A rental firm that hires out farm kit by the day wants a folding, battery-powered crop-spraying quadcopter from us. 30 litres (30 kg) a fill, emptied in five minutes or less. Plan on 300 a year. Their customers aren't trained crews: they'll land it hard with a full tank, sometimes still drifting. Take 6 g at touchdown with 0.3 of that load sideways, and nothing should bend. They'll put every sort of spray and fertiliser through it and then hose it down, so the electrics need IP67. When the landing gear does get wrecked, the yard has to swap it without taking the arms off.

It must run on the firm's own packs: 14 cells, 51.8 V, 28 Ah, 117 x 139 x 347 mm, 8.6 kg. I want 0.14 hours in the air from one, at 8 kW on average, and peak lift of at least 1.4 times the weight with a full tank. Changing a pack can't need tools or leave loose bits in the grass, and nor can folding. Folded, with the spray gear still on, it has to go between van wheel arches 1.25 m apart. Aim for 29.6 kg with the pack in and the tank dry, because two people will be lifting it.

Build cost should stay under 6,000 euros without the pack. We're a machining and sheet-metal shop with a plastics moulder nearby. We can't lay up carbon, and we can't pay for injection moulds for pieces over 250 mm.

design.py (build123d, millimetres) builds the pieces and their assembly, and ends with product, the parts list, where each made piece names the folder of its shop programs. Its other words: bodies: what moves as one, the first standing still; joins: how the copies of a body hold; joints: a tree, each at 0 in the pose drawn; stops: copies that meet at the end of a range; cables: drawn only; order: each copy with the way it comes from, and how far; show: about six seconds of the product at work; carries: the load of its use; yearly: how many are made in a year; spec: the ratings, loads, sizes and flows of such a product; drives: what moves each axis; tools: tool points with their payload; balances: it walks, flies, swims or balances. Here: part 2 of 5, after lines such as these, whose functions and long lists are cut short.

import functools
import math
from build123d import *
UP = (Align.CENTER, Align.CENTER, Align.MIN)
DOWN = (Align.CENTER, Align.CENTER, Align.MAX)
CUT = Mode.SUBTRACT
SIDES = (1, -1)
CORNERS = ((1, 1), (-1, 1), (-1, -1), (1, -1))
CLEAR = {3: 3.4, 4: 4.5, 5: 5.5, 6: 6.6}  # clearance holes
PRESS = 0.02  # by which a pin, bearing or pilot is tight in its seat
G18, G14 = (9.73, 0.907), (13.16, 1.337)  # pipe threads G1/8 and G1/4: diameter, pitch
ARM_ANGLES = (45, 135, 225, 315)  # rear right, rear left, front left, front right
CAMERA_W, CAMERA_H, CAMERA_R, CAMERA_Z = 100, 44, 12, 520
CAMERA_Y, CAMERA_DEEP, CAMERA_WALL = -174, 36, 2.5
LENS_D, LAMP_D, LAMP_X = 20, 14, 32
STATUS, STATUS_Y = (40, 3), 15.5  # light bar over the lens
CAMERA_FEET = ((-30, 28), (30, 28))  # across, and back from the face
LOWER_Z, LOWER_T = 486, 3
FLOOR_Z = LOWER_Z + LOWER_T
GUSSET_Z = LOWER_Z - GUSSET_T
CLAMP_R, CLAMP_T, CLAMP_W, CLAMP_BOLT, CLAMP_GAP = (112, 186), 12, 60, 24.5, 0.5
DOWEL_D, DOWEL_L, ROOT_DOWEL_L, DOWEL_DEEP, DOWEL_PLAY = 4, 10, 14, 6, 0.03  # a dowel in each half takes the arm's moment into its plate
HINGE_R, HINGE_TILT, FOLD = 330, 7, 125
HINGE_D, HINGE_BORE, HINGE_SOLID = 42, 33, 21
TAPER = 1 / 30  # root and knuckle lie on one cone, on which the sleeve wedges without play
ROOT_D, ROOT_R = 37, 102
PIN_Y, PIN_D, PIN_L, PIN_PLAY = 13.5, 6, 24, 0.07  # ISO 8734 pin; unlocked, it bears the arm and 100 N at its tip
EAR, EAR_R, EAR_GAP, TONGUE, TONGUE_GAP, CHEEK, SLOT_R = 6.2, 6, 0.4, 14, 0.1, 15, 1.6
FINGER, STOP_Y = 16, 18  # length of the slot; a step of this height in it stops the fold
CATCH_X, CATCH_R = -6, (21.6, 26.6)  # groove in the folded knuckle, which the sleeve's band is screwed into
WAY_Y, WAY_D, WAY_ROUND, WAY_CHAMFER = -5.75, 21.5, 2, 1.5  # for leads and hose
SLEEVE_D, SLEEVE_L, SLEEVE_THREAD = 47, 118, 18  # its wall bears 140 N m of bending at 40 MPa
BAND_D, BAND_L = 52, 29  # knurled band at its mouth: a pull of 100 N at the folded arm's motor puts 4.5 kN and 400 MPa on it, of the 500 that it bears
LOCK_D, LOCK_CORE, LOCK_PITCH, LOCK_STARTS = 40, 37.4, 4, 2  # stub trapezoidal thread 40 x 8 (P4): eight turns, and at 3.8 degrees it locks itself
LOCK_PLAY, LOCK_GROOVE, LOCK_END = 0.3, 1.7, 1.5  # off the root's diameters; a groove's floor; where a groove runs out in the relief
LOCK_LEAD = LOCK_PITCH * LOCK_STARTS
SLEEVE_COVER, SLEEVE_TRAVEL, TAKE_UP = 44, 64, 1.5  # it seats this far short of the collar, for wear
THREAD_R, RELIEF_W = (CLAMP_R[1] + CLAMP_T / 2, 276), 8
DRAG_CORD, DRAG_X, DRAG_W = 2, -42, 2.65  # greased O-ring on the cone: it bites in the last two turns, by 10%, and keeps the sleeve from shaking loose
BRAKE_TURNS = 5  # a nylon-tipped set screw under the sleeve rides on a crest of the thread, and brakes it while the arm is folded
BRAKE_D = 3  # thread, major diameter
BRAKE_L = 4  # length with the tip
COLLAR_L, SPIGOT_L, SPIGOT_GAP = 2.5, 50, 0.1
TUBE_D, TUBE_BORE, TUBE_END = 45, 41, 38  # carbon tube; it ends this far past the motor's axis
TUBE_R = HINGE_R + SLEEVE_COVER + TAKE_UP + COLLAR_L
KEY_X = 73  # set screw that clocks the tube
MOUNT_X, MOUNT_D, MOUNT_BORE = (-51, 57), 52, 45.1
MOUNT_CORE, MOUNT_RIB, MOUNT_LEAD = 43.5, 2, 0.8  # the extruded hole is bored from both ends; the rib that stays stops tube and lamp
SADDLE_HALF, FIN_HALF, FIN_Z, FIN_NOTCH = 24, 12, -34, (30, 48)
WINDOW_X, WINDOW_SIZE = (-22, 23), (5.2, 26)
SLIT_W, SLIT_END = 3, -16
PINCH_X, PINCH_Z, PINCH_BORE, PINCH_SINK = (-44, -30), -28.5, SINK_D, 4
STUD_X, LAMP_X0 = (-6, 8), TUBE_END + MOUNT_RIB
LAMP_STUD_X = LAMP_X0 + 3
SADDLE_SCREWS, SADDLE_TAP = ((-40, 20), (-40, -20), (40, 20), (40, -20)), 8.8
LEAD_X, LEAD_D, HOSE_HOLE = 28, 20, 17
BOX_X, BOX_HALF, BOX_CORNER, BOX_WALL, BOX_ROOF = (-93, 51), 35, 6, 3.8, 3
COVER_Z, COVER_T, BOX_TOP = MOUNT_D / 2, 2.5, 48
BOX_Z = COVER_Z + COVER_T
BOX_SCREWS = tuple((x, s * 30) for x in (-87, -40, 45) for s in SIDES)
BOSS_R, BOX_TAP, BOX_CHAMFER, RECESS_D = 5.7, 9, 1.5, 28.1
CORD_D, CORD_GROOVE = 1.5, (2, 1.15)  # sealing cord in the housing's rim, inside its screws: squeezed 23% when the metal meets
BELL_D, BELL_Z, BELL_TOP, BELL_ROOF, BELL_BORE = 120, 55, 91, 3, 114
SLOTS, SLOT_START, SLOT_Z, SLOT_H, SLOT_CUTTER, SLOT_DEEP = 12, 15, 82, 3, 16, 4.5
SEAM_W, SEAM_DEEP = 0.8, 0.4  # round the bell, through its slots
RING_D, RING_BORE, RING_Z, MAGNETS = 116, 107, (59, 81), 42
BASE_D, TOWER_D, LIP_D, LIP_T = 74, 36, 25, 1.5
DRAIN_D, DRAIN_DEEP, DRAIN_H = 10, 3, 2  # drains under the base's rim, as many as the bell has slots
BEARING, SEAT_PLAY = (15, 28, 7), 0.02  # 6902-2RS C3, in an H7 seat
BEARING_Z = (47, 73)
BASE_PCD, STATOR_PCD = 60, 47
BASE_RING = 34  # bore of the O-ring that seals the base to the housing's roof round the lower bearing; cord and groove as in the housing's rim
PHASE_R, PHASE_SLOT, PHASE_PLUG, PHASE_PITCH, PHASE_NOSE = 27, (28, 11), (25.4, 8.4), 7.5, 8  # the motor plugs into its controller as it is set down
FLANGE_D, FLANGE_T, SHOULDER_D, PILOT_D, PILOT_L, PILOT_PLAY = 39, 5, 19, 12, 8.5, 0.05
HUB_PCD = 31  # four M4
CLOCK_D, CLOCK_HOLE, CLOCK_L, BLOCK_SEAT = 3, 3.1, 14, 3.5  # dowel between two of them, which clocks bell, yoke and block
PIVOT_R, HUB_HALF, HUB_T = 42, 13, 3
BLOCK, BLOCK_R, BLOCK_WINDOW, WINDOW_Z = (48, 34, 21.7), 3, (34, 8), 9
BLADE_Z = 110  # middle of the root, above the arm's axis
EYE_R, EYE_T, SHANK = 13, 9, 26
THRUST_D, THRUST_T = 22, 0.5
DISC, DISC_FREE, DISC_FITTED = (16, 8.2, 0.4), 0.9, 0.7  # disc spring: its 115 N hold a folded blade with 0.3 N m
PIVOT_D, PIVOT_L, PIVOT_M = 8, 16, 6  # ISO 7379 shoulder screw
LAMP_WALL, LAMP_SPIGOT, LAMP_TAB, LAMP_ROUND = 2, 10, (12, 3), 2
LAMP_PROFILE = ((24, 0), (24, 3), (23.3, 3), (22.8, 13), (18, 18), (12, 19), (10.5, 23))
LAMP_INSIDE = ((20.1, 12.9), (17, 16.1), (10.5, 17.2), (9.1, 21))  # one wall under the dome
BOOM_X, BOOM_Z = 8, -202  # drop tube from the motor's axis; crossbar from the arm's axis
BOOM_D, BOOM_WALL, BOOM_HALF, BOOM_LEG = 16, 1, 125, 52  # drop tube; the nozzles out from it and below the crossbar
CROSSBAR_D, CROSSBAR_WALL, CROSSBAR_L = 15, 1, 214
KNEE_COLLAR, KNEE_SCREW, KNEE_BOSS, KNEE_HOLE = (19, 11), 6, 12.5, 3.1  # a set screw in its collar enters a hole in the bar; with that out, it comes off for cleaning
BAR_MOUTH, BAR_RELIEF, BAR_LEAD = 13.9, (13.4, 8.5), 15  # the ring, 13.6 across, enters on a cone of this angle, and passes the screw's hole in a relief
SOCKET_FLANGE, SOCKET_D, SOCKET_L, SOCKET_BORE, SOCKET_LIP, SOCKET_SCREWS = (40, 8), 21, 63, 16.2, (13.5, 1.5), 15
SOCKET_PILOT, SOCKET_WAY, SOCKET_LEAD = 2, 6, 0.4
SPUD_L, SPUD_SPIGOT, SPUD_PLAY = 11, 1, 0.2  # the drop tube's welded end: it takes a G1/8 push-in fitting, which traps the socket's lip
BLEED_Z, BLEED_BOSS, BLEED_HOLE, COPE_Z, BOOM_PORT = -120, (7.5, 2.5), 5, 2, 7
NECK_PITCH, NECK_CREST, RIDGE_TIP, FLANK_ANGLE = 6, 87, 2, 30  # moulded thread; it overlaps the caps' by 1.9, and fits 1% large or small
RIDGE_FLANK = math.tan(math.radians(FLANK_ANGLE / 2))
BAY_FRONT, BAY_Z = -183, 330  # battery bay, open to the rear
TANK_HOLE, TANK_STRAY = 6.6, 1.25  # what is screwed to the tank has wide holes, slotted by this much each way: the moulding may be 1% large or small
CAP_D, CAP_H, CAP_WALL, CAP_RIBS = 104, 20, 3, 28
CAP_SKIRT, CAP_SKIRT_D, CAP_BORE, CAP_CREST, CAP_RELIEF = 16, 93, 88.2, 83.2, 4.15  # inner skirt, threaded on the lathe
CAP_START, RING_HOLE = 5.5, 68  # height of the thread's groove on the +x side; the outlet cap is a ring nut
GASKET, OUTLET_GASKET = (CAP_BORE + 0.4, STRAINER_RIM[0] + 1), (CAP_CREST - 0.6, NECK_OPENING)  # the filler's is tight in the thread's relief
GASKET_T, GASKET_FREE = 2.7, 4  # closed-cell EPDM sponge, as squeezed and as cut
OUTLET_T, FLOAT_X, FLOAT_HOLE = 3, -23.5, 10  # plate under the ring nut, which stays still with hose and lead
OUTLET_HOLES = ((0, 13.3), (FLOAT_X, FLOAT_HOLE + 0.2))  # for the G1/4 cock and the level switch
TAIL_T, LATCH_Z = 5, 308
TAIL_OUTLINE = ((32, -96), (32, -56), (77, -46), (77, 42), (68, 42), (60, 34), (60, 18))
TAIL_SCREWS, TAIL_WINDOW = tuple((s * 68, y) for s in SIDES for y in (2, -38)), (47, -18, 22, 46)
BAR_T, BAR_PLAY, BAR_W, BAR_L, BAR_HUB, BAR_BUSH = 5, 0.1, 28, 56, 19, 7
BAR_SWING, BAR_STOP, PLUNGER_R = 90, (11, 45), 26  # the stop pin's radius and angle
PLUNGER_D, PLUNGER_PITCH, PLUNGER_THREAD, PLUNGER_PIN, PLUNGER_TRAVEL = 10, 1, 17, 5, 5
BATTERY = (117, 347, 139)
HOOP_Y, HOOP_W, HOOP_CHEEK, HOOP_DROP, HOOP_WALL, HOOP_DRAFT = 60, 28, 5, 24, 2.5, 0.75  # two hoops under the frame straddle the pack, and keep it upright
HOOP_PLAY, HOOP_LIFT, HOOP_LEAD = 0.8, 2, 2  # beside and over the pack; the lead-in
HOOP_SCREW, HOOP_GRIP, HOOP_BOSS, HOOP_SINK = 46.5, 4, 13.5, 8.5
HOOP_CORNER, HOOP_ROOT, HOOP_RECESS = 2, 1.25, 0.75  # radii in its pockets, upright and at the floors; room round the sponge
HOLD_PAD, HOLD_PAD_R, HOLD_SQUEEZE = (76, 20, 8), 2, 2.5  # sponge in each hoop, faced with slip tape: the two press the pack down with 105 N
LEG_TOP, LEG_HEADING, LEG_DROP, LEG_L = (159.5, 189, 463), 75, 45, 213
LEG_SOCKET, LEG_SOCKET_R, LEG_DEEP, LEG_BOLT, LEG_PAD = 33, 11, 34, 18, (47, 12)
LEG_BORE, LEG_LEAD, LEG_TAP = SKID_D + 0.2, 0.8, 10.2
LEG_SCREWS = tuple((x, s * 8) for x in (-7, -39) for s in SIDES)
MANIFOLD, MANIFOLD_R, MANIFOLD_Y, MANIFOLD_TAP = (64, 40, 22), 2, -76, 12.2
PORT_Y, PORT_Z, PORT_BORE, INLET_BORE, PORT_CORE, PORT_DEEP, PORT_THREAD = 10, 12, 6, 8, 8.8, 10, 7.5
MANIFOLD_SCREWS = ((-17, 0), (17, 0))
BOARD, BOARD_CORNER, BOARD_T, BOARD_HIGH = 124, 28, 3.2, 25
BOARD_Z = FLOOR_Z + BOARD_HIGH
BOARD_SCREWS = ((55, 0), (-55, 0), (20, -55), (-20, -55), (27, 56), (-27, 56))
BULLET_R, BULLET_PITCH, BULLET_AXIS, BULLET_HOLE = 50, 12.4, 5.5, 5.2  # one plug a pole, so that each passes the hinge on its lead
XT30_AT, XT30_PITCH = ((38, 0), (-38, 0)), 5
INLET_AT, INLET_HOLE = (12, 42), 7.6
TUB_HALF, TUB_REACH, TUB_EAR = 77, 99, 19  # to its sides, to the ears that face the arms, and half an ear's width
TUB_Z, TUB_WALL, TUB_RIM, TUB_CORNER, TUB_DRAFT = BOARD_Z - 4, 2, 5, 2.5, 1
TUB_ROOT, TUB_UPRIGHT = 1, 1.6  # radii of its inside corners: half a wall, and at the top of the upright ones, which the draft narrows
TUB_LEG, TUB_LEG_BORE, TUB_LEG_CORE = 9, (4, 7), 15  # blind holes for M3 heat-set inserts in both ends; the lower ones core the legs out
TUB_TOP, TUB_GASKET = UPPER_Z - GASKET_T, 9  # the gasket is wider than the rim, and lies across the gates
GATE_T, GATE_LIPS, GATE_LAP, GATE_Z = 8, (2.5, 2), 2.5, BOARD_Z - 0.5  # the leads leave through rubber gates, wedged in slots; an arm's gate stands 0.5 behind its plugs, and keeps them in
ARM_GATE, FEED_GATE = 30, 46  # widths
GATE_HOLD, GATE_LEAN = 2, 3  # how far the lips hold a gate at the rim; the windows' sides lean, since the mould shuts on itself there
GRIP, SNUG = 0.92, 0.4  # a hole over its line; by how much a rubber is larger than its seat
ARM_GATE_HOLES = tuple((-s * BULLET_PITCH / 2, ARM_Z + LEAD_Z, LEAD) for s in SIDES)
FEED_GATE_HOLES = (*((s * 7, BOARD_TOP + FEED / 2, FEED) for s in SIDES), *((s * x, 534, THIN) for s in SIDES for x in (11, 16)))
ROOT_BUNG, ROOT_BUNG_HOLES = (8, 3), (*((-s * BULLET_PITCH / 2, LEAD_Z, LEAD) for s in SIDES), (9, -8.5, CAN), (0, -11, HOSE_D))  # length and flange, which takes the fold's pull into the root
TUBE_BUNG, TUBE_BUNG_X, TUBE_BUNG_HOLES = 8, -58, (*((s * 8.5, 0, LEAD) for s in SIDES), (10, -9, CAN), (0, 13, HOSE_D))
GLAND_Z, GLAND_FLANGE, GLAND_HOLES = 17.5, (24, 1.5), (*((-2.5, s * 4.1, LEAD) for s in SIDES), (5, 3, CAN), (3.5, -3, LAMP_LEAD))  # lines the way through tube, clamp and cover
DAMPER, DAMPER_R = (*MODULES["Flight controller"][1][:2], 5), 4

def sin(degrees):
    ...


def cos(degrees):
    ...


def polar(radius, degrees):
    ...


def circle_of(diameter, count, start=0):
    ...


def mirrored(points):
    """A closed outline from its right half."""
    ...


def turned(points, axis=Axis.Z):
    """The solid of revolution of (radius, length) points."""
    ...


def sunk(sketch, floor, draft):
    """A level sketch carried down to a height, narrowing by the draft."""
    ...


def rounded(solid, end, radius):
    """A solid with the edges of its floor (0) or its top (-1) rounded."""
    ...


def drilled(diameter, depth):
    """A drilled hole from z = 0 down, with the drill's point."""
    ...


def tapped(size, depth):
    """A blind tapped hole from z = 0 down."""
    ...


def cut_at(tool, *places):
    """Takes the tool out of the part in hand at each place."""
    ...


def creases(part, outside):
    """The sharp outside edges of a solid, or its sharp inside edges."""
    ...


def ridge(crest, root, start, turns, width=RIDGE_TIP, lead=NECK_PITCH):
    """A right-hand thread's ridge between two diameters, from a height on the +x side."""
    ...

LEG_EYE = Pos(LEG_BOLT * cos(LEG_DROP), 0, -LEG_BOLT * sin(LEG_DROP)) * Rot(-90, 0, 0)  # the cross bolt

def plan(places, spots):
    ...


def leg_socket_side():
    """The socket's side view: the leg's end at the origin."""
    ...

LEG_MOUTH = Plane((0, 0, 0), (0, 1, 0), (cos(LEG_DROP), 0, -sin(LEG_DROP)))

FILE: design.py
def make_leg_socket():
    top = GUSSET_Z - LEG_TOP[2]
    with BuildPart() as socket:
        extrude(Plane.XZ * leg_socket_side(), LEG_SOCKET / 2, both=True)
        with BuildSketch(LEG_MOUTH):
            Rectangle(LEG_SOCKET + 2, LEG_SOCKET + 2)
            RectangleRounded(LEG_SOCKET, LEG_SOCKET, LEG_SOCKET_R, mode=CUT)
        extrude(amount=LEG_DEEP, mode=CUT)
        r = LEG_BORE / 2
        cut_at(turned([(0, 0), (r, 0), (r, LEG_DEEP - LEG_LEAD), (r + LEG_LEAD, LEG_DEEP), (0, LEG_DEEP)]), LEG_MOUTH.location)
        cut_at(Cylinder(CLEAR[4] / 2, 2 * LEG_SOCKET, mode=Mode.PRIVATE), LEG_EYE)
        cut_at(tapped(4, LEG_TAP), *[Pos(x, y, top) for x, y in LEG_SCREWS[:2]])
        cut_at(Cylinder(2, LEG_PAD[1], align=DOWN, mode=Mode.PRIVATE), *[Pos(x, y, top) for x, y in LEG_SCREWS[2:]])
    return socket.part


def make_camera_case():
    """Its face lies on z = 0 and looks along +z; y is up."""
    low = FLOOR_Z - CAMERA_Z
    with BuildPart() as case:
        with BuildSketch():
            RectangleRounded(CAMERA_W, CAMERA_H, CAMERA_R)
        extrude(amount=-CAMERA_DEEP)
        fillet(case.edges().group_by(Axis.Z)[-1], 2)
        with BuildSketch(Plane.XY.offset(-CAMERA_WALL)):
            RectangleRounded(CAMERA_W - 2 * CAMERA_WALL, CAMERA_H - 2 * CAMERA_WALL, CAMERA_R - CAMERA_WALL)
        extrude(amount=-CAMERA_DEEP, mode=CUT)
        for x, d in ((0, LENS_D), (LAMP_X, LAMP_D), (-LAMP_X, LAMP_D)):
            with Locations((x, 0, 0)):
                Cylinder(d / 2 + CAMERA_WALL, 10, align=DOWN)
                Cylinder(d / 2 + 0.15, 10, align=DOWN, mode=CUT)
        with BuildSketch():
            with Locations((0, STATUS_Y)):
                SlotOverall(STATUS[0] + 0.3, STATUS[1] + 0.3)
        extrude(amount=-CAMERA_WALL, mode=CUT)
        feet = [Pos(x, low, -back) * Rot(90, 0, 0) for x, back in CAMERA_FEET]
        with Locations(*feet):
            Cylinder(5, -low - CAMERA_H / 2 + CAMERA_WALL, align=DOWN)
            Cylinder(2, 7.5, align=DOWN, mode=CUT)  # for an M3 heat-set insert
    return case.part


def manifold_screws():
    return [(x, MANIFOLD_Y + y) for x, y in MANIFOLD_SCREWS]


def latch_holes():
    """Where the plunger's pin drops in: shut, and open."""
    return [polar(PLUNGER_R, angle - 90) for angle in (0, BAR_SWING)]


def make_tail_plate():
    x, y, *window = TAIL_WINDOW
    with BuildPart() as plate:
        with BuildSketch() as outline:
            Polygon(*mirrored(TAIL_OUTLINE), align=None)
            fillet(outline.vertices(), 3)
            with Locations((x, y), (-x, y)):
                RectangleRounded(*window, 8, mode=CUT)
            with Locations(*TAIL_SCREWS):
                SlotCenterToCenter(2 * TANK_STRAY, TANK_HOLE, mode=CUT)
            with Locations(*manifold_screws()):
                Circle(CLEAR[4] / 2, mode=CUT)
            with Locations(*latch_holes()):
                Circle(PLUNGER_PIN / 2 + 0.15, mode=CUT)
            with Locations(polar(*BAR_STOP)):
                Circle((DOWEL_D - PRESS) / 2, mode=CUT)
            Circle(2.5, mode=CUT)  # M5
        extrude(amount=TAIL_T)
    return plate.part


def make_battery_bar():
    """From its pivot; it stands up along +y."""
    (radius, angle), slack = BAR_STOP, 1
    with BuildPart() as bar:
        with BuildSketch():
            with Locations((0, (BAR_L - BAR_W / 2 - PLUNGER_R) / 2)):
                SlotCenterToCenter(BAR_L - BAR_W / 2 + PLUNGER_R, BAR_W, rotation=90)
            Circle(BAR_HUB)
            Circle(BAR_BUSH / 2 + 0.1, mode=CUT)
            with BuildLine(mode=Mode.PRIVATE) as swing:
                CenterArc((0, 0), radius, angle - BAR_SWING + slack, BAR_SWING - 2 * slack)
            SlotArc(swing.edge(), DOWEL_D + 0.4, mode=CUT)
            with Locations((0, -PLUNGER_R)):
                Circle(PLUNGER_D / 2, mode=CUT)  # M10 x 1
        extrude(amount=BAR_T)
    return bar.part


PACK_TOP = BAY_Z + BATTERY[2]
HOLD_Z = PACK_TOP - HOLD_SQUEEZE  # face of the sponge, as cut


def hoop_rectangle(z, length, width, radius, x=0):
    with BuildSketch(mode=Mode.PRIVATE) as plan_view:
        RectangleRounded(length, width, radius)
    return Pos(x, 0, z) * plan_view.sketch


def hoop_pocket(outline, floor):
    """A core from the hoop's top down, with all its corners rounded."""
    return rounded(sunk(outline, floor, HOOP_DRAFT), 0, HOOP_ROOT)


def make_battery_hoop():
    inside, roof, low = BATTERY[0] / 2 + HOOP_PLAY, PACK_TOP + HOOP_LIFT, PACK_TOP - HOOP_DROP
    half, wall, pad_top = inside + HOOP_CHEEK, HOOP_WALL, HOLD_Z + HOLD_PAD[2]
    bay = half - HOLD_PAD[0] / 2 - 2 * wall
    with BuildSketch() as end_bay:
        with Locations((half - wall - bay / 2, 0)):
            Rectangle(bay, HOOP_W - 2 * wall)
        with Locations((HOOP_SCREW, 0)):
            Circle(HOOP_BOSS / 2, mode=CUT)
        fillet([v for v in end_bay.vertices() if abs(v.Y) > 1], HOOP_CORNER)
    with BuildPart() as hoop:
        add(sunk(hoop_rectangle(LOWER_Z, 2 * half, HOOP_W, 1.5), low, HOOP_DRAFT))
        with BuildSketch(Plane.XZ) as straddle:
            Polygon(*mirrored([(inside + HOOP_DROP * sin(HOOP_DRAFT), low - 1), (inside, roof)]), align=None)
            fillet(straddle.vertices().group_by(Axis.Y)[-1], 2 * HOOP_LEAD)
        extrude(amount=HOOP_W, both=True, mode=CUT)
        chamfer([e for e in hoop.edges() if abs(e.center().Y) > 1 and abs(e.center().X) < inside + 0.4 and low + 0.1 < e.center().Z < roof + 0.1], HOOP_LEAD)
        recess = hoop_rectangle(roof, HOLD_PAD[0] + 2 * HOOP_RECESS, HOLD_PAD[1] + 2 * HOOP_RECESS, HOLD_PAD_R)
        add(rounded(extrude(recess, pad_top - roof, taper=HOOP_DRAFT, mode=Mode.PRIVATE), -1, HOOP_ROOT), mode=CUT)
        add(hoop_pocket(hoop_rectangle(LOWER_Z, HOLD_PAD[0], HOOP_W - 2 * wall, HOOP_CORNER), pad_top + wall), mode=CUT)
        cut_at(hoop_pocket(Pos(0, 0, LOWER_Z) * end_bay.sketch, roof + wall + 1), Rot(0, 0, 0), Rot(0, 0, 180))
        with Locations(*[(s * HOOP_SCREW, 0, roof) for s in SIDES]):
            Cylinder(CLEAR[4] / 2, LOWER_Z - roof, align=UP, mode=CUT)
            Cone(HOOP_SINK / 2 + 0.2, HOOP_SINK / 2, LOWER_Z - HOOP_GRIP - roof, align=UP, mode=CUT)
    return hoop.part


def make_hoop_pad():
    with BuildPart() as foam:
        with BuildSketch():
            RectangleRounded(*HOLD_PAD[:2], HOLD_PAD_R)
        extrude(amount=HOLD_PAD[2])
    return foam.part


def make_damping_pad():
    with BuildPart() as foam:
        with BuildSketch():
            RectangleRounded(*DAMPER[:2], DAMPER_R)
        extrude(amount=DAMPER[2])
    return foam.part


def manifold_ports():
    """Two outlets in each end, then the inlet from below; z outward."""
    length, width, _ = MANIFOLD
    outlets = [Pos(i * length / 2, j * PORT_Y, PORT_Z) * Rot(0, i * 90, 0) for i, j in CORNERS]
    return [*outlets, Pos(0, -width / 2, PORT_Z) * Rot(90, 0, 0)]


def manifold_bores():
    """How wide and deep each port is drilled."""
    return [*[(PORT_BORE, MANIFOLD[0] / 2 - 1)] * 4, (INLET_BORE, MANIFOLD[1] / 2 + PORT_Y + 4)]


def pipe_port():
    """A G1/8 port from z = 0 down."""
    r, core = G18[0] / 2, PORT_CORE / 2
    return turned([(0, 0), (r, 0), (r, -PORT_THREAD), (core, -PORT_THREAD), (core, -PORT_DEEP), (0, -PORT_DEEP - 0.6 * core)])


def make_manifold():
    with BuildPart() as block:
        with BuildSketch():
            RectangleRounded(*MANIFOLD[:2], MANIFOLD_R)
        extrude(amount=MANIFOLD[2])
        cut_at(pipe_port(), *manifold_ports())
        for at, size in zip(manifold_ports(), manifold_bores()):
            cut_at(drilled(*size), at)
        cut_at(tapped(4, MANIFOLD_TAP), *[Pos(x, y, 0) * Rot(180, 0, 0) for x, y in MANIFOLD_SCREWS])
    return block.part


def bullet_places(pole):
    """Each arm's socket of one pole, 1 or -1, at its pin on the board's top; x toward the arm."""
    return [Rot(0, 0, a) * Pos(BULLET_R, -pole * BULLET_PITCH / 2, 0) for a in ARM_ANGLES]


def make_distribution_board():
    with BuildPart() as board:
        with BuildSketch() as outline:
            Rectangle(BOARD, BOARD)
            chamfer(outline.vertices(), BOARD_CORNER)
            with Locations(*BOARD_SCREWS):
                Circle(1.6, mode=CUT)
            with Locations(*plan(bullet_places(1) + bullet_places(-1), [(0, 0)])):
                Circle(BULLET_HOLE / 2, mode=CUT)
            with Locations(*[(x, y + s * XT30_PITCH / 2) for x, y in XT30_AT for s in SIDES]):
                Circle(1.35, mode=CUT)
            with Locations(*[(s * INLET_AT[0], INLET_AT[1]) for s in SIDES]):
                Circle(INLET_HOLE / 2, mode=CUT)
        extrude(amount=BOARD_T)
    return board.part


# Power box, and the rubbers that seal and hold the lines


def tub_outline(inset=0):
    side = TUB_HALF - TUB_EAR / cos(45)
    ear = [(TUB_HALF, side), *plan([Rot(0, 0, 45)], [(TUB_REACH, -TUB_EAR), (TUB_REACH, TUB_EAR)]), (side, TUB_HALF)]
    with BuildSketch(mode=Mode.PRIVATE) as outline:
        Polygon(*plan([Rot(0, 0, 90 * k) for k in range(4)], ear), align=None)
        if inset:
            offset(amount=-inset, kind=Kind.INTERSECTION)
        fillet(outline.vertices(), TUB_CORNER)
    return outline.sketch


def gate_places():
    """On the box's outer face: x across, y up from the floor that the robot stands on, z outward. The arms', then the battery's."""
    return [Rot(0, 0, angle) * Plane.YZ.offset(reach).location for angle, reach in (*((a, TUB_REACH) for a in ARM_ANGLES), (90, TUB_HALF))]


def gate_rectangle(at, width, start, deep):
    """In the plane of the rim, from so far inside its edge at a gate."""
    with BuildSketch(mode=Mode.PRIVATE) as plan_view:
        Rectangle(width, deep, align=(Align.CENTER, Align.MIN))
    return at * Pos(0, TUB_TOP, -start) * Rot(-90, 0, 0) * plan_view.sketch


def gate_seats():
    """Place, width, and depth of the block that holds it."""
    return [(at, width, GATE_T + sum(GATE_LIPS)) for at, width in zip(gate_places(), (*[ARM_GATE] * 4, FEED_GATE))]


def tub_walls(inside):
    """The walls' inner or outer line at the rim. It goes round the gates' blocks, which are drawn on past the rim's edge."""
    rim = tub_outline().face()
    with BuildSketch(mode=Mode.PRIVATE) as line:
        add(tub_outline(TUB_RIM if inside else TUB_RIM - TUB_WALL))
        for at, width, deep in gate_seats():
            add(Pos(0, 0, -TUB_TOP) * gate_rectangle(at, width + 2 * GATE_LAP, -TUB_RIM, deep + TUB_RIM), mode=CUT if inside else Mode.ADD)
        fillet([v for v in line.vertices() if rim.is_inside(v)], TUB_UPRIGHT)
    return Pos(0, 0, TUB_TOP) * line.sketch


def tub_room():
    """The inside of the power box, with each gate's slot and window."""
    with BuildPart(mode=Mode.PRIVATE) as room:
        add(rounded(sunk(tub_walls(True), TUB_Z + TUB_WALL, TUB_DRAFT), 0, TUB_ROOT))
        for at, width, deep in gate_seats():
            add(sunk(gate_rectangle(at, width, GATE_LIPS[0], GATE_T), GATE_Z, TUB_DRAFT / 2))
            add(sunk(gate_rectangle(at, width - 2 * GATE_HOLD, -TUB_RIM, deep + 2 * TUB_RIM), GATE_Z + GATE_LAP, GATE_LEAN))
    return room.part


def make_power_box():
    (bore, deep), high, floor = TUB_LEG_BORE, TUB_Z - FLOOR_Z, TUB_Z + TUB_WALL
    level = lambda z, edges: [e for e in edges if abs(e.center().Z - z) < 0.001]
    with BuildPart() as box:
        add(rounded(sunk(tub_walls(False), TUB_Z, TUB_DRAFT), 0, TUB_ROOT + TUB_WALL))
        with Locations((0, 0, TUB_TOP)):
            Box(3 * TUB_REACH, 3 * TUB_REACH, TUB_WALL, align=DOWN)
        fillet(level(TUB_TOP - TUB_WALL, creases(box.solid(), False)), TUB_ROOT)
        add(sunk(Pos(0, 0, TUB_TOP) * tub_outline(), TUB_Z, TUB_DRAFT), mode=Mode.INTERSECT)
        add(tub_room(), mode=CUT)
        with Locations(*[(x, y, FLOOR_Z) for x, y in BOARD_SCREWS]):
            Cone(TUB_LEG / 2 - high * sin(TUB_DRAFT), TUB_LEG / 2, high, align=UP)
            with Locations((0, 0, BOARD_HIGH)):
                Cylinder(TUB_LEG / 2, BOARD_Z - TUB_Z, align=DOWN)
        roots = [e for e in box.edges().filter_by(GeomType.CIRCLE) if e.is_closed]
        fillet(level(TUB_Z, roots) + level(floor, roots), TUB_ROOT)
        with Locations(*[(x, y, FLOOR_Z) for x, y in BOARD_SCREWS]):
            Cylinder(bore / 2, deep, align=UP, mode=CUT)
            Cone(bore / 2, bore / 2 - 0.3, TUB_LEG_CORE, align=UP, mode=CUT)
            with Locations((0, 0, BOARD_HIGH)):
                Cylinder(bore / 2, deep, align=DOWN, mode=CUT)
    return box.part


def make_box_gasket():
    with BuildPart() as gasket:
        with BuildSketch():
            add(tub_outline())
            add(tub_outline(TUB_GASKET), mode=CUT)
        extrude(amount=GASKET_FREE)
    return gasket.part


def line_holes(holes):
    """Cuts the lines' holes along z through the part in hand."""
    for x, y, d in holes:
        with Locations((x, y, 0)):
            Cylinder(round(GRIP * d, 1) / 2, 2 * TUBE_D, mode=CUT)


def gate(width, holes):
    """It stands on its lower edge, along y."""
    with BuildPart() as block:
        Box(width + SNUG, TUB_TOP - GATE_Z, GATE_T, align=(Align.CENTER, Align.MIN, Align.MIN))
        line_holes([(x, z - GATE_Z, d) for x, z, d in holes])
    return block.part


def make_arm_gate():
    return gate(ARM_GATE, ARM_GATE_HOLES)


def make_feed_gate():
    return gate(FEED_GATE, FEED_GATE_HOLES)


def bung(seat_d, length, holes, flange=None):
    """Up +z from the mouth of its seat, with a lead-in; a flange (diameter, thickness) lies below z = 0."""
    with BuildPart() as rubber:
        Cylinder((seat_d + SNUG) / 2, length, align=UP)
        chamfer(rubber.edges().group_by(Axis.Z)[-1], 0.8)
        if flange:
            Cylinder(flange[0] / 2, flange[1], align=DOWN)
        line_holes(holes)
    return rubber.part


def make_root_bung():
    return bung(HINGE_BORE, ROOT_BUNG[0], ROOT_BUNG_HOLES, (ROOT_D, ROOT_BUNG[1]))


def make_tube_bung():
    """It goes in from the motor's end, and is seen from there."""
    return bung(TUBE_BORE + SNUG, TUBE_BUNG, [(-y, z, d) for y, z, d in TUBE_BUNG_HOLES])


def make_lead_gland():
    return bung(LEAD_D, BOX_Z - GLAND_Z, [(x, -y, d) for x, y, d in GLAND_HOLES], GLAND_FLANGE)


# Arm hinge: x along the arm from the joint face, the pin along z


def seat(x):
    """Radius of the sleeve's cone."""
    return (HINGE_D + TAPER * x) / 2


def ear_block(way):
    """What stands beyond the joint face on the pin's side, along way * x."""
    with BuildPart(mode=Mode.PRIVATE) as ear:
        with BuildSketch() as tip:
            with Locations((way * EAR / 2, PIN_Y)):
                Rectangle(EAR, 2 * EAR)
            fillet(tip.vertices().group_by(Axis.X)[-1 if way > 0 else 0], EAR_R)
        extrude(amount=HINGE_D / 2, both=True)
        add(turned([(0, -2 * EAR), (seat(-2 * EAR), -2 * EAR), (seat(2 * EAR), 2 * EAR), (0, 2 * EAR)], Axis.X), mode=Mode.INTERSECT)
    return ear.part


def cable_way(way):
    """The way through the half whose ear points along way * x: rounded at the joint face, chamfered inside."""
    r, deep = WAY_D / 2, -way * HINGE_SOLID
    with BuildPart(mode=Mode.PRIVATE) as room:
        with BuildSketch():
            with BuildLine():
                Polyline((0, r + WAY_ROUND), (0, 0), (deep, 0), (deep, r + WAY_CHAMFER), (deep + way * WAY_CHAMFER, r), (-way * WAY_ROUND, r))
                TangentArc((-way * WAY_ROUND, r), (0, r + WAY_ROUND), tangent=(way, 0))
            make_face()
        revolve(axis=Axis.X)
    return room.part


def root_profile():
    """Outside of the root from its inner end to the joint face, as (radius, x)."""
    start, (t0, t1) = ROOT_R - HINGE_R, (r - HINGE_R for r in THREAD_R)
    r, crest, cone = ROOT_D / 2, (LOCK_D - LOCK_PLAY) / 2, t1 + RELIEF_W
    return [(r - 0.5, start), (r, start + 0.5), (r, t0), (crest, t0 + crest - r), (crest, t1 - crest + r), (r, t1), (r, cone), (seat(cone), cone), (seat(0), 0)]


DOWEL_SEAT = Rot(-HINGE_TILT, 0, 0) * Pos(CLAMP_R[0] - HINGE_R, 0, -ROOT_D / 2) * Rot(180, 0, 0)
FINGER_Y = PIN_Y - EAR - EAR_GAP
STOP_X = round((seat(11) - PIN_Y - (STOP_Y - PIN_Y) * cos(FOLD)) / sin(FOLD), 2)  # the step meets the tongue 11 from the joint face
FOLDED = Pos(0, PIN_Y, 0) * Rot(0, 0, FOLD) * Pos(0, -PIN_Y, 0)


def root_slot(floor, length):
    """A floor of the stepped slot that takes the knuckle's tongue."""
    with BuildSketch(Plane.XZ.offset(-floor), mode=Mode.PRIVATE) as slot:
        with Locations((-length, 0)):
            RectangleRounded(length + 3 * EAR, TONGUE + 2 * TONGUE_GAP, SLOT_R, align=(Align.MIN, Align.CENTER))
    return slot.sketch


def knuckle_cheeks():
    """The floors of the two steps beside the tongue, for the root's ears."""
    with BuildSketch(Plane.XZ.offset(-FINGER_Y), mode=Mode.PRIVATE) as steps:
        with Locations(*[(STOP_X + SLOT_R, s * (TONGUE + CHEEK) / 2) for s in SIDES]):
            RectangleRounded(STOP_X + 3 * EAR, CHEEK, SLOT_R, align=(Align.MAX, Align.CENTER))
    return steps.sketch

ROOT_GROOVE = THREAD_R[1] - HINGE_R + LOCK_END  # where a groove of the root's thread passes its underside
FLANK_PLAY = 2 * LOCK_GROOVE + RIDGE_FLANK * (LOCK_D - LOCK_CORE + LOCK_PLAY) - LOCK_PITCH
SLEEVE_GROOVE = (ROOT_GROOVE + SLEEVE_L - SLEEVE_COVER + (LOCK_PITCH - FLANK_PLAY) / 2 + 0.02) % LOCK_PITCH  # and one of the sleeve's, with the flanks bearing


def make_arm_root():
    start = ROOT_R - HINGE_R
    with BuildPart() as root:
        add(turned([(HINGE_BORE / 2, start), *root_profile(), (0, 0), (0, -HINGE_SOLID), (HINGE_BORE / 2, -HINGE_SOLID)], Axis.X))
        groove = ridge(LOCK_CORE - LOCK_PLAY, LOCK_D + 0.5, ROOT_GROOVE, 1, LOCK_GROOVE, LOCK_LEAD)
        for k in range(1, math.ceil((THREAD_R[1] - THREAD_R[0] + LOCK_LEAD) / LOCK_PITCH) + 1):
            cut_at(groove, Rot(0, 90, 0) * Pos(0, 0, -k * LOCK_PITCH))
        add(ear_block(1))
        with BuildSketch(Plane.YZ.offset(DRAG_X)):
            Circle(HINGE_D)
            Circle(ROOT_D / 2, mode=CUT)
        extrude(amount=DRAG_W / 2, both=True, mode=CUT)
        for floor, length in ((FINGER_Y, STOP_X), (STOP_Y, FINGER)):
            extrude(root_slot(floor, length), HINGE_D, dir=(0, 1, 0), mode=CUT)
        cut_at(cable_way(1), Pos(0, WAY_Y, 0))
        with Locations((0, PIN_Y, 0)):
            Cylinder((PIN_D - PRESS) / 2, HINGE_D, mode=CUT)
        cut_at(Cylinder(DOWEL_D / 2 + 0.05, DOWEL_DEEP, mode=Mode.PRIVATE), DOWEL_SEAT)
    return root.part


def knuckle_profile():
    cone, collar, spigot = SLEEVE_COVER + TAKE_UP, TUBE_R - HINGE_R, (TUBE_BORE - SPIGOT_GAP) / 2
    end = collar + SPIGOT_L
    return [(seat(0), 0), (seat(cone), cone), (TUBE_D / 2, cone), (TUBE_D / 2, collar), (spigot, collar), (spigot, end - 0.8), (spigot - 0.8, end)]


KEY_SEAT = Pos(KEY_X, 0, -TUBE_D / 2) * Rot(180, 0, 0)


def make_arm_knuckle():
    end = knuckle_profile()[-1][1]
    with BuildPart() as knuckle:
        add(turned([(0, 0), *knuckle_profile(), (HINGE_BORE / 2, end), (HINGE_BORE / 2, HINGE_SOLID), (0, HINGE_SOLID)], Axis.X))
        add(ear_block(-1))
        extrude(knuckle_cheeks(), HINGE_D, dir=(0, 1, 0), mode=CUT)
        cut_at(cable_way(-1), Pos(0, WAY_Y, 0))
        cut_at(turned([(CATCH_R[0], CATCH_X), (CATCH_R[1], CATCH_X), (CATCH_R[1], -HINGE_D), (CATCH_R[0], -HINGE_D)], Axis.X), FOLDED.inverse())
        with Locations((0, PIN_Y, 0)):
            Cylinder((PIN_D + PIN_PLAY) / 2, HINGE_D, mode=CUT)
        cut_at(Cylinder(1.5, 8, align=DOWN, mode=Mode.PRIVATE), KEY_SEAT)  # M3
    return knuckle.part


def sleeve_bore():
    """The cone from the sleeve's mouth to its thread."""
    bore = lambda z: seat(z + SLEEVE_COVER - SLEEVE_L)
    return [(bore(SLEEVE_L) + 0.3, SLEEVE_L), (bore(SLEEVE_L - 1), SLEEVE_L - 1), (bore(SLEEVE_THREAD), SLEEVE_THREAD)]


BRAKE_SEAT = Pos((LOCK_D - LOCK_PLAY) / 2 + BRAKE_L, 0, SLEEVE_GROOVE + BRAKE_TURNS * LOCK_PITCH) * Rot(0, 90, 0)


def sleeve_outside():
    """From its inner end to its mouth."""
    r, band, start = SLEEVE_D / 2, BAND_D / 2, SLEEVE_L - BAND_L
    return [(r - 0.4, 0), (r, 0.4), (r, start - 3 * (band - r)), (band, start), (band, SLEEVE_L - 0.4), (band - 0.4, SLEEVE_L)]


def sleeve_nut():
    """The thread's core from the inner end to the cone. Both ends are chamfered to its root, so that no turn runs out in a feather."""
    core, mouth, cone = LOCK_CORE / 2, (LOCK_D + LOCK_PLAY) / 2, sleeve_bore()[-1][0]
    return [(mouth, 0), (core, mouth - core), (core, SLEEVE_THREAD - cone + core)]


def make_lock_sleeve():
    """Along z from its threaded, inner end. Its band has a fine knurl."""
    with BuildPart() as sleeve:
        with BuildSketch(Plane.XZ):
            Polygon(*sleeve_outside(), *sleeve_bore(), *sleeve_nut()[::-1], align=None)
        revolve(axis=Axis.Z)
        groove = ridge(LOCK_D, LOCK_CORE - 0.5, SLEEVE_GROOVE, 1, LOCK_GROOVE, LOCK_LEAD)
        for k in range(-3, math.ceil(SLEEVE_THREAD / LOCK_PITCH)):
            cut_at(groove, Pos(0, 0, k * LOCK_PITCH))
        cut_at(Cylinder(BRAKE_D / 2, BRAKE_L + 1, align=DOWN, mode=Mode.PRIVATE), BRAKE_SEAT)  # M3
    return sleeve.part


# Motor mount and motor: the motor's axis is z, the arm's axis is x


def mount_section(stock=0):
    """The extrusion, with so much stock on its saddle."""
    with BuildSketch(mode=Mode.PRIVATE) as section:
        Circle(MOUNT_D / 2)
        Rectangle(2 * SADDLE_HALF, COVER_Z + 1, align=(Align.CENTER, Align.MIN))
        Rectangle(2 * FIN_HALF, -FIN_Z, align=(Align.CENTER, Align.MAX))
        with Locations((0, COVER_Z + stock)):
            Rectangle(MOUNT_D, 2, align=(Align.CENTER, Align.MIN), mode=CUT)
        fillet([v for v in section.vertices() if v.Y < COVER_Z - 1 and min(abs(abs(v.X) - half) for half in (FIN_HALF, SADDLE_HALF)) < 0.01], 1.5)
        Circle(MOUNT_CORE / 2, mode=CUT)
    return section.sketch


def stud_places():
    """Set screws in the mount's sides, z outward."""
    return [Pos(x, s * MOUNT_D / 2, 0) * Rot(-s * 90, 0, 0) for x in (*STUD_X, LAMP_STUD_X) for s in SIDES]


PINCH_SEATS = [Pos(x, FIN_HALF - PINCH_SINK, PINCH_Z) * Rot(-90, 0, 0) for x in PINCH_X]
BOOM_SEATS = [Pos(BOOM_X + s * SOCKET_SCREWS, 0, FIN_Z) * Rot(180, 0, 0) for s in SIDES]
LAMP_SEAT = Pos(MOUNT_X[1], 0, PINCH_Z) * Rot(0, 90, 0)


def make_motor_clamp():
    x0, x1 = MOUNT_X
    with BuildPart() as clamp:
        extrude(Plane.YZ.offset(x0) * mount_section(), x1 - x0)
        r = MOUNT_BORE / 2
        for mouth, floor in ((x0, TUBE_END), (x1, LAMP_X0)):
            add(turned([(0, mouth), (r + MOUNT_LEAD, mouth), (r, mouth + math.copysign(MOUNT_LEAD, floor - mouth)), (r, floor), (0, floor)], Axis.X), mode=CUT)
        with BuildSketch(Plane.XZ):
            with Locations(*[(x, 0) for x in WINDOW_X]):
                SlotOverall(WINDOW_SIZE[1], WINDOW_SIZE[0], rotation=90)
        extrude(amount=MOUNT_D, both=True, mode=CUT)
        with Locations((sum(FIN_NOTCH) / 2, 0, -MOUNT_D / 2)):
            Box(FIN_NOTCH[1] - FIN_NOTCH[0], MOUNT_D, MOUNT_D, align=DOWN, mode=CUT)
        with BuildSketch():
            with Locations((x0, 0)):
                SlotOverall(2 * (SLIT_END - x0), SLIT_W)
        extrude(amount=FIN_Z, mode=CUT)
        with Locations(*PINCH_SEATS):
            Cylinder(PINCH_BORE / 2, PINCH_SINK, align=UP, mode=CUT)
            Cylinder(CLEAR[4] / 2, FIN_HALF - PINCH_SINK, align=DOWN, mode=CUT)
            Cylinder(2, 2 * FIN_HALF, align=DOWN, mode=CUT)  # M4
        with Locations(*stud_places()):
            Cylinder(1.5, 6, align=DOWN, mode=CUT)  # M3
        with Locations(*BOOM_SEATS):
            Cylinder(2, 14, align=DOWN, mode=CUT)  # M4
        with Locations(LAMP_SEAT):
            Cylinder(1.5, x1 - FIN_NOTCH[1], align=DOWN, mode=CUT)  # M3
        with Locations((BOOM_X, 0, 0)):
            Cylinder(HOSE_HOLE / 2, -FIN_Z, align=DOWN, mode=CUT)
        with Locations((LEAD_X, 0, 0)):
            Cylinder(LEAD_D / 2, COVER_Z, align=UP, mode=CUT)
        cut_at(tapped(4, SADDLE_TAP), *[Pos(x, y, COVER_Z) for x, y in SADDLE_SCREWS])
    return clamp.part


def box_outline():
    with BuildSketch(mode=Mode.PRIVATE) as outline:
        with Locations((sum(BOX_X) / 2, 0)):
            RectangleRounded(BOX_X[1] - BOX_X[0], 2 * BOX_HALF, BOX_CORNER)
    return outline.sketch


def box_pocket():
    """The controller's room, between the screw bosses."""
    with BuildSketch(mode=Mode.PRIVATE) as pocket:
        with Locations((sum(BOX_X) / 2, 0)):
            Rectangle(BOX_X[1] - BOX_X[0] - 2 * BOX_WALL, 2 * (BOX_HALF - BOX_WALL))
        with Locations(*BOX_SCREWS):
            Circle(BOSS_R, mode=CUT)
        fillet(pocket.vertices(), 3.5)
    return pocket.sketch


def cord_path(aside=0):
    """The middle of the housing's rim."""
    return box_pocket().wire().offset_2d(BOX_WALL / 2 + aside)


def phase_outline(size=PHASE_SLOT, more=0):
    """Section of the phase plug or of its way, in plan."""
    with BuildSketch(mode=Mode.PRIVATE) as outline:
        with Locations((-PHASE_R, 0)):
            SlotOverall(size[0] + more, size[1] + more, rotation=90)
    return outline.sketch


def make_esc_cover():
    with BuildPart() as cover:
        with BuildSketch():
            add(box_outline())
            with Locations(*BOX_SCREWS, *SADDLE_SCREWS):
                Circle(CLEAR[4] / 2, mode=CUT)
            with Locations((LEAD_X, 0)):
                Circle(LEAD_D / 2, mode=CUT)
        extrude(amount=COVER_T)
    return cover.part


def make_esc_housing():
    with BuildPart() as box:
        extrude(Plane.XY.offset(BOX_Z) * box_outline(), BOX_TOP - BOX_Z)
        chamfer(box.edges().group_by(Axis.Z)[-1], BOX_CHAMFER)
        extrude(Plane.XY.offset(BOX_Z) * box_pocket(), BOX_TOP - BOX_ROOF - BOX_Z, dir=(0, 0, 1), mode=CUT)
        with BuildSketch(Plane.XY.offset(BOX_Z)):
            add(Face(cord_path(CORD_GROOVE[0] / 2), [cord_path(-CORD_GROOVE[0] / 2)]))
        extrude(amount=CORD_GROOVE[1], dir=(0, 0, 1), mode=CUT)
        with Locations((0, 0, BOX_TOP)):
            Cylinder(RECESS_D / 2, BOX_TOP - BEARING_Z[0], align=DOWN, mode=CUT)  # the lower bearing centres the motor
            Cylinder(LIP_D / 2, BOX_ROOF, align=DOWN, mode=CUT)
            with Locations(*circle_of(BASE_PCD, 4, 45)):
                Cylinder(CLEAR[4] / 2, BOX_ROOF, align=DOWN, mode=CUT)
        extrude(Plane.XY.offset(BOX_TOP) * phase_outline(), -BOX_ROOF, mode=CUT)
        cut_at(tapped(4, BOX_TAP), *[Pos(x, y, BOX_Z) * Rot(180, 0, 0) for x, y in BOX_SCREWS])
    return box.part


SEAT_TOP = BEARING_Z[1] + BEARING[2]


def base_profiles():
    """The outside from the tower's top down, and the bore from below."""
    bore, tower, top = (BEARING[1] + SEAT_PLAY) / 2, TOWER_D / 2, SEAT_TOP + LIP_T
    outside = [(tower - 0.6, top), (tower, top - 0.6), (tower, BELL_Z), (BASE_D / 2, BELL_Z), (BASE_D / 2, BOX_TOP)]
    return outside, [(bore + 0.4, BOX_TOP), (bore, BOX_TOP + 0.4), (bore, SEAT_TOP), (LIP_D / 2, SEAT_TOP), (LIP_D / 2, top)]


def base_drains():
    return circle_of(BASE_D + DRAIN_D - 2 * DRAIN_DEEP, SLOTS)


def make_motor_base():
    outside, bore = base_profiles()
    with BuildPart() as base:
        with BuildSketch(Plane.XZ):
            Polygon(*outside, *bore, align=None)
        revolve(axis=Axis.Z)
        for spots, d in ((circle_of(BASE_PCD, 4, 45), 4), (circle_of(STATOR_PCD, 3), 3)):  # M4, M3
            with Locations(*[(x, y, BOX_TOP) for x, y in spots]):
                Cylinder(d / 2, BELL_Z - BOX_TOP, align=UP, mode=CUT)
        extrude(Plane.XY.offset(BOX_TOP) * phase_outline(), BELL_Z - BOX_TOP, mode=CUT)
        with Locations(*[(x, y, BOX_TOP) for x, y in base_drains()]):
            Cylinder(DRAIN_D / 2, DRAIN_H, align=UP, mode=CUT)
        with BuildSketch(Plane.XY.offset(BOX_TOP)):
            Circle(BASE_RING / 2 + CORD_GROOVE[0])
            Circle(BASE_RING / 2, mode=CUT)
        extrude(amount=CORD_GROOVE[1], mode=CUT)
    return base.part


SPACER_L = BEARING_Z[1] - BEARING_Z[0] - BEARING[2]
OUTER_SPACER, INNER_SPACER = (27.9, 25), (18, 15.1)
SPACER_COLLAR = (24.6, 2)  # it centres the inner spacer in the outer one until the shaft is in


def ring(outside, bore, length):
    with BuildPart() as part:
        Cylinder(outside / 2, length, align=UP)
        Hole(bore / 2)
    return part.part


def make_outer_spacer():
    return ring(*OUTER_SPACER, SPACER_L)


def make_inner_spacer():
    with BuildPart() as spacer:
        add(ring(*INNER_SPACER, SPACER_L))
        with Locations((0, 0, (SPACER_L - SPACER_COLLAR[1]) / 2)):
            add(ring(SPACER_COLLAR[0], INNER_SPACER[1], SPACER_COLLAR[1]))
    return spacer.part


ROOF_Z = BELL_TOP - BELL_ROOF
SHAFT_END, SHAFT_TAP = BEARING_Z[0] + 0.3, 10
JOURNAL_D = BEARING[0] + 0.005  # k5
CLOCK_AT = (HUB_PCD / 2, 0)


def shaft_profiles():
    """From each end to the flange's rim."""
    r, under, pilot, top = JOURNAL_D / 2, ROOF_Z - FLANGE_T, (PILOT_D + PRESS) / 2, ROOF_Z + PILOT_L
    journal = [(r - 0.5, SHAFT_END), (r, SHAFT_END + 0.5), (r, SEAT_TOP), (SHOULDER_D / 2, SEAT_TOP), (SHOULDER_D / 2, under), (FLANGE_D / 2, under)]
    guide = (PILOT_D - PILOT_PLAY) / 2
    return journal, [(guide - 0.5, top), (guide, top - 0.5), (guide, BELL_TOP), (pilot, BELL_TOP), (pilot, ROOF_Z), (FLANGE_D / 2, ROOF_Z)]


def make_motor_shaft():
    journal, pilot = shaft_profiles()
    with BuildPart() as shaft:
        with BuildSketch(Plane.XZ):
            Polygon((0, SHAFT_END), *journal, *pilot[::-1], (0, ROOF_Z + PILOT_L), align=None)
        revolve(axis=Axis.Z)
        cut_at(tapped(6, SHAFT_TAP), Pos(0, 0, SHAFT_END) * Rot(180, 0, 0))
        with Locations(*[(x, y, ROOF_Z - FLANGE_T) for x, y in circle_of(HUB_PCD, 4, 45)]):
            Cylinder(2, FLANGE_T, align=UP, mode=CUT)  # M4
        with Locations((*CLOCK_AT, ROOF_Z)):
            Cylinder(CLOCK_HOLE / 2, FLANGE_T, align=DOWN, mode=CUT)
    return shaft.part


def bell_profiles():
    """The outside from the top down, and the inside from the rim up."""
    r, bore = BELL_D / 2, RING_D / 2
    outside = [(r - 1, BELL_TOP), (r, BELL_TOP - 1), (r, BELL_Z)]
    return outside, [(bore + 0.5, BELL_Z), (bore, BELL_Z + 0.5), (bore, RING_Z[1]), (BELL_BORE / 2, RING_Z[1]), (BELL_BORE / 2, ROOF_Z)]


def make_motor_bell():
    outside, inside = bell_profiles()
    with BuildPart() as bell:
        with BuildSketch(Plane.XZ):
            Polygon(*outside, *inside, (PILOT_D / 2, ROOF_Z), (PILOT_D / 2, BELL_TOP), align=None)
        revolve(axis=Axis.Z)
        with Locations((0, 0, SLOT_Z)), PolarLocations((BELL_D + SLOT_CUTTER) / 2 - SLOT_DEEP, SLOTS, SLOT_START):
            Cylinder(SLOT_CUTTER / 2, SLOT_H, align=UP, mode=CUT)
        with Locations((0, 0, ROOF_Z)), PolarLocations(HUB_PCD / 2, 4, 45):
            Cylinder(CLEAR[4] / 2, BELL_ROOF, align=UP, mode=CUT)
        with Locations((*CLOCK_AT, ROOF_Z)):
            Cylinder(CLOCK_HOLE / 2, BELL_ROOF, align=UP, mode=CUT)
        with BuildSketch(Plane.XY.offset(SLOT_Z + SLOT_H / 2)):
            Circle(BELL_D)
            Circle(BELL_D / 2 - SEAM_DEEP, mode=CUT)
        extrude(amount=SEAM_W / 2, both=True, mode=CUT)
    return bell.part


# Propeller hub: along x, each piece on its own underside


def hub_outline():
    with BuildSketch(mode=Mode.PRIVATE) as outline:
        SlotCenterToCenter(2 * PIVOT_R, 2 * HUB_HALF)
        Circle(HUB_PCD / 2 + 5.5)
        fillet([v for v in outline.vertices() if abs(v.X) < PIVOT_R - 1 and abs(abs(v.Y) - HUB_HALF) < 0.01], 8)
    return outline.sketch


POST_H = BLADE_Z - EYE_T / 2 - THRUST_T - BELL_TOP
POST_X = BLOCK[0] / 2 + 1
PIVOT_SINK = PIVOT_L - HUB_T - 2 * THRUST_T - EYE_T - DISC_FITTED


def make_hub_yoke():
    with BuildPart() as yoke:
        extrude(hub_outline(), POST_H)
        with Locations((0, 0, HUB_T)):
            Box(2 * POST_X, 4 * HUB_HALF, POST_H, align=UP, mode=CUT)
        Hole(PILOT_D / 2)
        with Locations(CLOCK_AT):
            Hole(CLOCK_HOLE / 2)
        with PolarLocations(HUB_PCD / 2, 4, 45):
            Hole(CLEAR[4] / 2)
        with Locations((PIVOT_R, 0, POST_H), (-PIVOT_R, 0, POST_H)):
            Cylinder(PIVOT_D / 2, PIVOT_SINK, align=DOWN, mode=CUT)
            Cylinder(PIVOT_M / 2, POST_H, align=DOWN, mode=CUT)  # M6
    return yoke.part


def make_hub_block():
    with BuildPart() as block:
        with BuildSketch():
            RectangleRounded(*BLOCK[:2], BLOCK_R)
            with PolarLocations(HUB_PCD / 2, 4, 45):
                Circle(CLEAR[4] / 2, mode=CUT)
        extrude(amount=BLOCK[2])
        with BuildSketch(Plane.XZ):
            with Locations((0, WINDOW_Z)):
                SlotOverall(*BLOCK_WINDOW)
        extrude(amount=BLOCK[1], both=True, mode=CUT)
        Cylinder(PILOT_D / 2 + 0.05, BLOCK_SEAT, align=UP, mode=CUT)
        with Locations(CLOCK_AT):
            Cylinder(CLOCK_HOLE / 2, BLOCK_SEAT, align=UP, mode=CUT)
    return block.part


def make_hub_plate():
    with BuildPart() as plate:
        with BuildSketch():
            add(hub_outline())
            with PolarLocations(HUB_PCD / 2, 4, 45):
                Circle(CLEAR[4] / 2, mode=CUT)
            with Locations((PIVOT_R, 0), (-PIVOT_R, 0)):
                Circle(PIVOT_D / 2, mode=CUT)
        extrude(amount=HUB_T)
    return plate.part


def blade_range():
    """How far a blade swings until its shank lies on the block's corner."""
    x, y = PIVOT_R - BLOCK[0] / 2 + BLOCK_R, BLOCK[1] / 2 - BLOCK_R
    return 180 - math.degrees(math.asin((EYE_R + BLOCK_R) / math.hypot(x, y)) + math.atan2(y, x))


def make_lamp_lens():
    """Its flange lies on z = 0; the tab points along +x."""
    spigot, w, top = MOUNT_BORE / 2 - 0.15, LAMP_WALL, LAMP_PROFILE[-1][1]
    inside = [(spigot - w, -LAMP_SPIGOT), *LAMP_INSIDE, (0, top - w)]
    with BuildPart() as lens:
        with BuildSketch(Plane.XZ) as section:
            Polygon((spigot - 0.15, -LAMP_SPIGOT), (spigot, 0), *LAMP_PROFILE, (0, top), *inside[::-1], align=None)
            fillet([section.vertices().sort_by_distance(corner)[0] for corner in LAMP_INSIDE], LAMP_ROUND)
        revolve(axis=Axis.Z)
        with BuildSketch():
            with Locations((-PINCH_Z - 3, 0)):
                SlotCenterToCenter(6, LAMP_TAB[0])
            Circle(spigot - 0.5, mode=CUT)
            with Locations((-PINCH_Z, 0)):
                Circle(CLEAR[3] / 2, mode=CUT)
        extrude(amount=LAMP_TAB[1])
    return lens.part


# Spray boom


def socket_profile():
    """Outside of the boom socket from its pilot down; z = 0 is the face that meets the mount."""
    (flange, thick), pilot = SOCKET_FLANGE, HOSE_HOLE / 2 - 0.05
    return [(pilot - 0.4, SOCKET_PILOT), (pilot, SOCKET_PILOT - 0.4), (pilot, 0), (flange / 2, 0), (flange / 2, 1 - thick), (flange / 2 - 1, -thick), (SOCKET_D / 2, -thick), (SOCKET_D / 2, 0.6 - SOCKET_L), (SOCKET_D / 2 - 0.6, -SOCKET_L)]


def make_boom_socket():
    bore, lip, floor = SOCKET_BORE / 2, SOCKET_LIP[0] / 2, -SOCKET_LIP[1]
    with BuildPart() as socket:
        with BuildSketch(Plane.XZ):
            Polygon(*socket_profile(), (bore + SOCKET_LEAD, -SOCKET_L), (bore, SOCKET_LEAD - SOCKET_L), (bore, floor), (lip, floor), (lip, SOCKET_PILOT), align=None)
        revolve(axis=Axis.Z)
        with Locations((SOCKET_SCREWS, 0), (-SOCKET_SCREWS, 0)):
            Cylinder(CLEAR[4] / 2, SOCKET_FLANGE[1], align=DOWN, mode=CUT)
    return socket.part


SPUD_TOP, SPUD_Z = SOCKET_PILOT + SPUD_PLAY, -SOCKET_LIP[1] - SPUD_L
DROP_L = FIN_Z + SPUD_Z - BOOM_Z
BLEED_SEAT = Pos(BOOM_D / 2 + BLEED_BOSS[1], 0, BLEED_Z - BOOM_Z) * Rot(0, 90, 0)
BAR_HOLES = [Rot(0, 0, turn) * Pos(CROSSBAR_L / 2 - KNEE_SCREW, CROSSBAR_D / 2, 0) * Rot(-90, 0, 0) for turn in (0, 180)]


def spud_profiles():
    """From each end to its body; z = 0 as for the socket."""
    neck, r, spigot = (SOCKET_LIP[0] - SPUD_PLAY) / 2, BOOM_D / 2, BOOM_D / 2 - BOOM_WALL - SPUD_PLAY / 2
    return [(neck - 0.3, SPUD_TOP), (neck, SPUD_TOP - 0.3), (neck, -SOCKET_LIP[1]), (r, -SOCKET_LIP[1])], [(spigot, SPUD_Z - SPUD_SPIGOT), (spigot, SPUD_Z), (r, SPUD_Z)]


def make_boom_spud():
    top, bottom = spud_profiles()
    with BuildPart() as spud:
        with BuildSketch(Plane.XZ):
            Polygon((SOCKET_WAY / 2, SPUD_TOP), *top, *bottom[::-1], (SOCKET_WAY / 2, SPUD_Z - SPUD_SPIGOT), align=None)
        revolve(axis=Axis.Z)
        cut_at(pipe_port(), Pos(0, 0, SPUD_TOP))
    return spud.part


def boss_profile():
    """From the spigot's end to the washer's seat, at z = 0."""
    (d, high), spigot = BLEED_BOSS, (BLEED_HOLE - 0.1) / 2
    return [(spigot, -high - BOOM_WALL), (spigot, -high), (d / 2, -high), (d / 2, 0)]


def make_bleed_boss():
    with BuildPart() as boss:
        with BuildSketch(Plane.XZ):
            Polygon(*boss_profile(), (1.5, 0), (1.5, boss_profile()[0][1]), align=None)  # M3
        revolve(axis=Axis.Z)
    return boss.part


def make_drop_tube():
    """Up from the crossbar's axis, which is x."""
    with BuildPart() as tube:
        with BuildSketch(Plane.XY.offset(COPE_Z)):
            Circle(BOOM_D / 2)
            Circle(BOOM_D / 2 - BOOM_WALL, mode=CUT)
        extrude(amount=DROP_L - COPE_Z)
        Cylinder(CROSSBAR_D / 2, 2 * BOOM_D, rotation=(0, 90, 0), mode=CUT)
        with Locations(BLEED_SEAT):
            Cylinder(BLEED_HOLE / 2, BOOM_D / 2, align=DOWN, mode=CUT)
    return tube.part


def crossbar_mouth(side):
    """One end of the bore, from its mouth to where the O-ring seals, as (radius, x)."""
    mouth, relief, bore, deep = BAR_MOUTH / 2, BAR_RELIEF[0] / 2, CROSSBAR_D / 2 - CROSSBAR_WALL, BAR_RELIEF[1]
    run = cos(BAR_LEAD) / sin(BAR_LEAD)
    return [(r, side * (CROSSBAR_L / 2 - x)) for r, x in ((mouth, 0), (relief, (mouth - relief) * run), (relief, deep), (bore, deep + (relief - bore) * run))]


def make_crossbar():
    r, end = CROSSBAR_D / 2, CROSSBAR_L / 2
    with BuildPart() as bar:
        add(turned([(r, -end), (r, end), *crossbar_mouth(1), *crossbar_mouth(-1)[::-1]], Axis.X))
        Cylinder(BOOM_PORT / 2, CROSSBAR_D, align=UP, mode=CUT)
        with Locations(*BAR_HOLES):
            Cylinder(KNEE_HOLE / 2, CROSSBAR_D / 2, align=DOWN, mode=CUT)
    return bar.part


# Caps


CAP_GROOVE = NECK_PITCH - RIDGE_TIP - RIDGE_FLANK * (CAP_BORE - CAP_CREST)  # width at its floor
CAP_STOCK = 0.5  # left in the skirt for the lathe
CAP_MOUTH = [(CAP_BORE / 2 + 0.1 + rise, CAP_WALL + CAP_SKIRT + rise) for rise in (0.5, (CAP_CREST - CAP_BORE) / 2 - 0.1)]  # the chamfer that leads into its thread
CAP_RUNOUT = [(CAP_BORE / 2 + 0.1 - rise, CAP_WALL + CAP_RELIEF + rise) for rise in (0, (CAP_BORE - CAP_CREST) / 2 + 0.1)]  # and the one on which the thread ends in its relief


def cap_blank():
    """As moulded. Its outer face lies on z = 0, the skirts stand up +z."""
    r, w, lean = CAP_D / 2, CAP_WALL, math.tan(math.radians(1))
    with BuildPart(mode=Mode.PRIVATE) as part:
        for z in (0, CAP_H):
            with BuildSketch(Plane.XY.offset(z)):
                Circle(r - (CAP_H - z) * lean)
                with PolarLocations(r + 2.3, CAP_RIBS, 180 / CAP_RIBS):
                    Circle(3.5 + (CAP_H - z) * lean, mode=CUT)
        loft(ruled=True)
        groove, inside, outside, skirt = r - w - 0.2, CAP_CREST / 2 - CAP_STOCK, CAP_SKIRT_D / 2, w + CAP_SKIRT
        with BuildSketch(Plane.XZ) as room:
            Polygon((outside, w), (groove - CAP_H * lean, w), (groove, CAP_H), (0, CAP_H), (0, w), (inside, w), (inside + CAP_SKIRT * lean, skirt), (outside - CAP_SKIRT * lean, skirt), align=None)
            fillet([v for v in room.vertices() if v.Y < w + 0.1 and v.X > inside + 1], 0.8)
        revolve(axis=Axis.Z, mode=CUT)
    return part.part


def threaded_cap():
    with BuildPart(mode=Mode.PRIVATE) as cap:
        add(cap_blank())
        add(turned([(0, CAP_WALL), (CAP_RUNOUT[0][0], CAP_WALL), *CAP_RUNOUT, *CAP_MOUTH[::-1], (0, CAP_MOUTH[0][1])]), mode=CUT)
        turn = ridge(CAP_BORE, CAP_CREST - 1, CAP_START, 1, CAP_GROOVE)
        for k in range(3):
            cut_at(turn, Pos(0, 0, k * NECK_PITCH))
    return cap.part


def make_filler_cap():
    with BuildPart() as cap:
        add(threaded_cap())
    return cap.part


def make_outlet_cap():
    with BuildPart() as cap:
        add(threaded_cap())
        Hole(RING_HOLE / 2)
    return cap.part


def make_outlet_plate():
    with BuildPart() as plate:
        with BuildSketch():
            Circle(OUTLET_GASKET[0] / 2)
            for x, d in OUTLET_HOLES:
                with Locations((x, 0)):
                    Circle(d / 2, mode=CUT)
        extrude(amount=OUTLET_T)
    return plate.part


def make_cap_gasket():
    return ring(*GASKET, GASKET_FREE)


def make_outlet_gasket():
    return ring(*OUTLET_GASKET, GASKET_FREE)


# Bought parts

HEADS = {
    "ISO4762": {3: (5.5, 3, 2.5), 4: (7, 4, 3), 5: (8.5, 5, 4)},
    "ISO7380": {3: (5.7, 1.65, 2), 4: (7.6, 2.2, 2.5), 5: (9.5, 2.75, 3), 6: (10.5, 3.3, 4)},
    "ISO4017": {4: (7, 2.8)},
}


def hexagon(across, high, bore=0):
    with BuildPart(mode=Mode.PRIVATE) as part:
        with BuildSketch():
            RegularPolygon(across / 2, 6, major_radius=False)
        extrude(amount=high)
        if bore:
            Hole(bore / 2)
    return part.part


def hex_socket(z, across, deep):
    return Pos(0, 0, z - deep) * hexagon(across, deep)


@functools.cache
def make_screw(name):
    """A screw by its name, such as ISO4762 M4x12."""
    standard, size = name.split(" M")
    d, length = map(int, size.split("x"))
    r, tip = d / 2, 0.12 * d
    with BuildPart() as screw:
        add(turned([(0, -length), (r - tip, -length), (r, tip - length), (r, 0), (0, 0)]))
        if standard == "ISO4026":
            add(hex_socket(0, r, 2), mode=CUT)
        elif standard == "ISO4017":
            add(hexagon(*HEADS[standard][d]))
        else:
            across, high, key = HEADS[standard][d]
            crown = [(across / 2, 0.9 * high), (0.45 * across, high)] if standard == "ISO4762" else [(across / 2, 0.15 * high), (0.42 * across, 0.6 * high), (0.62 * key, high)]
            add(turned([(0, 0), (across / 2, 0), *crown, (0, high)]))
            add(hex_socket(high, key, 0.55 * high), mode=CUT)
    return screw.part
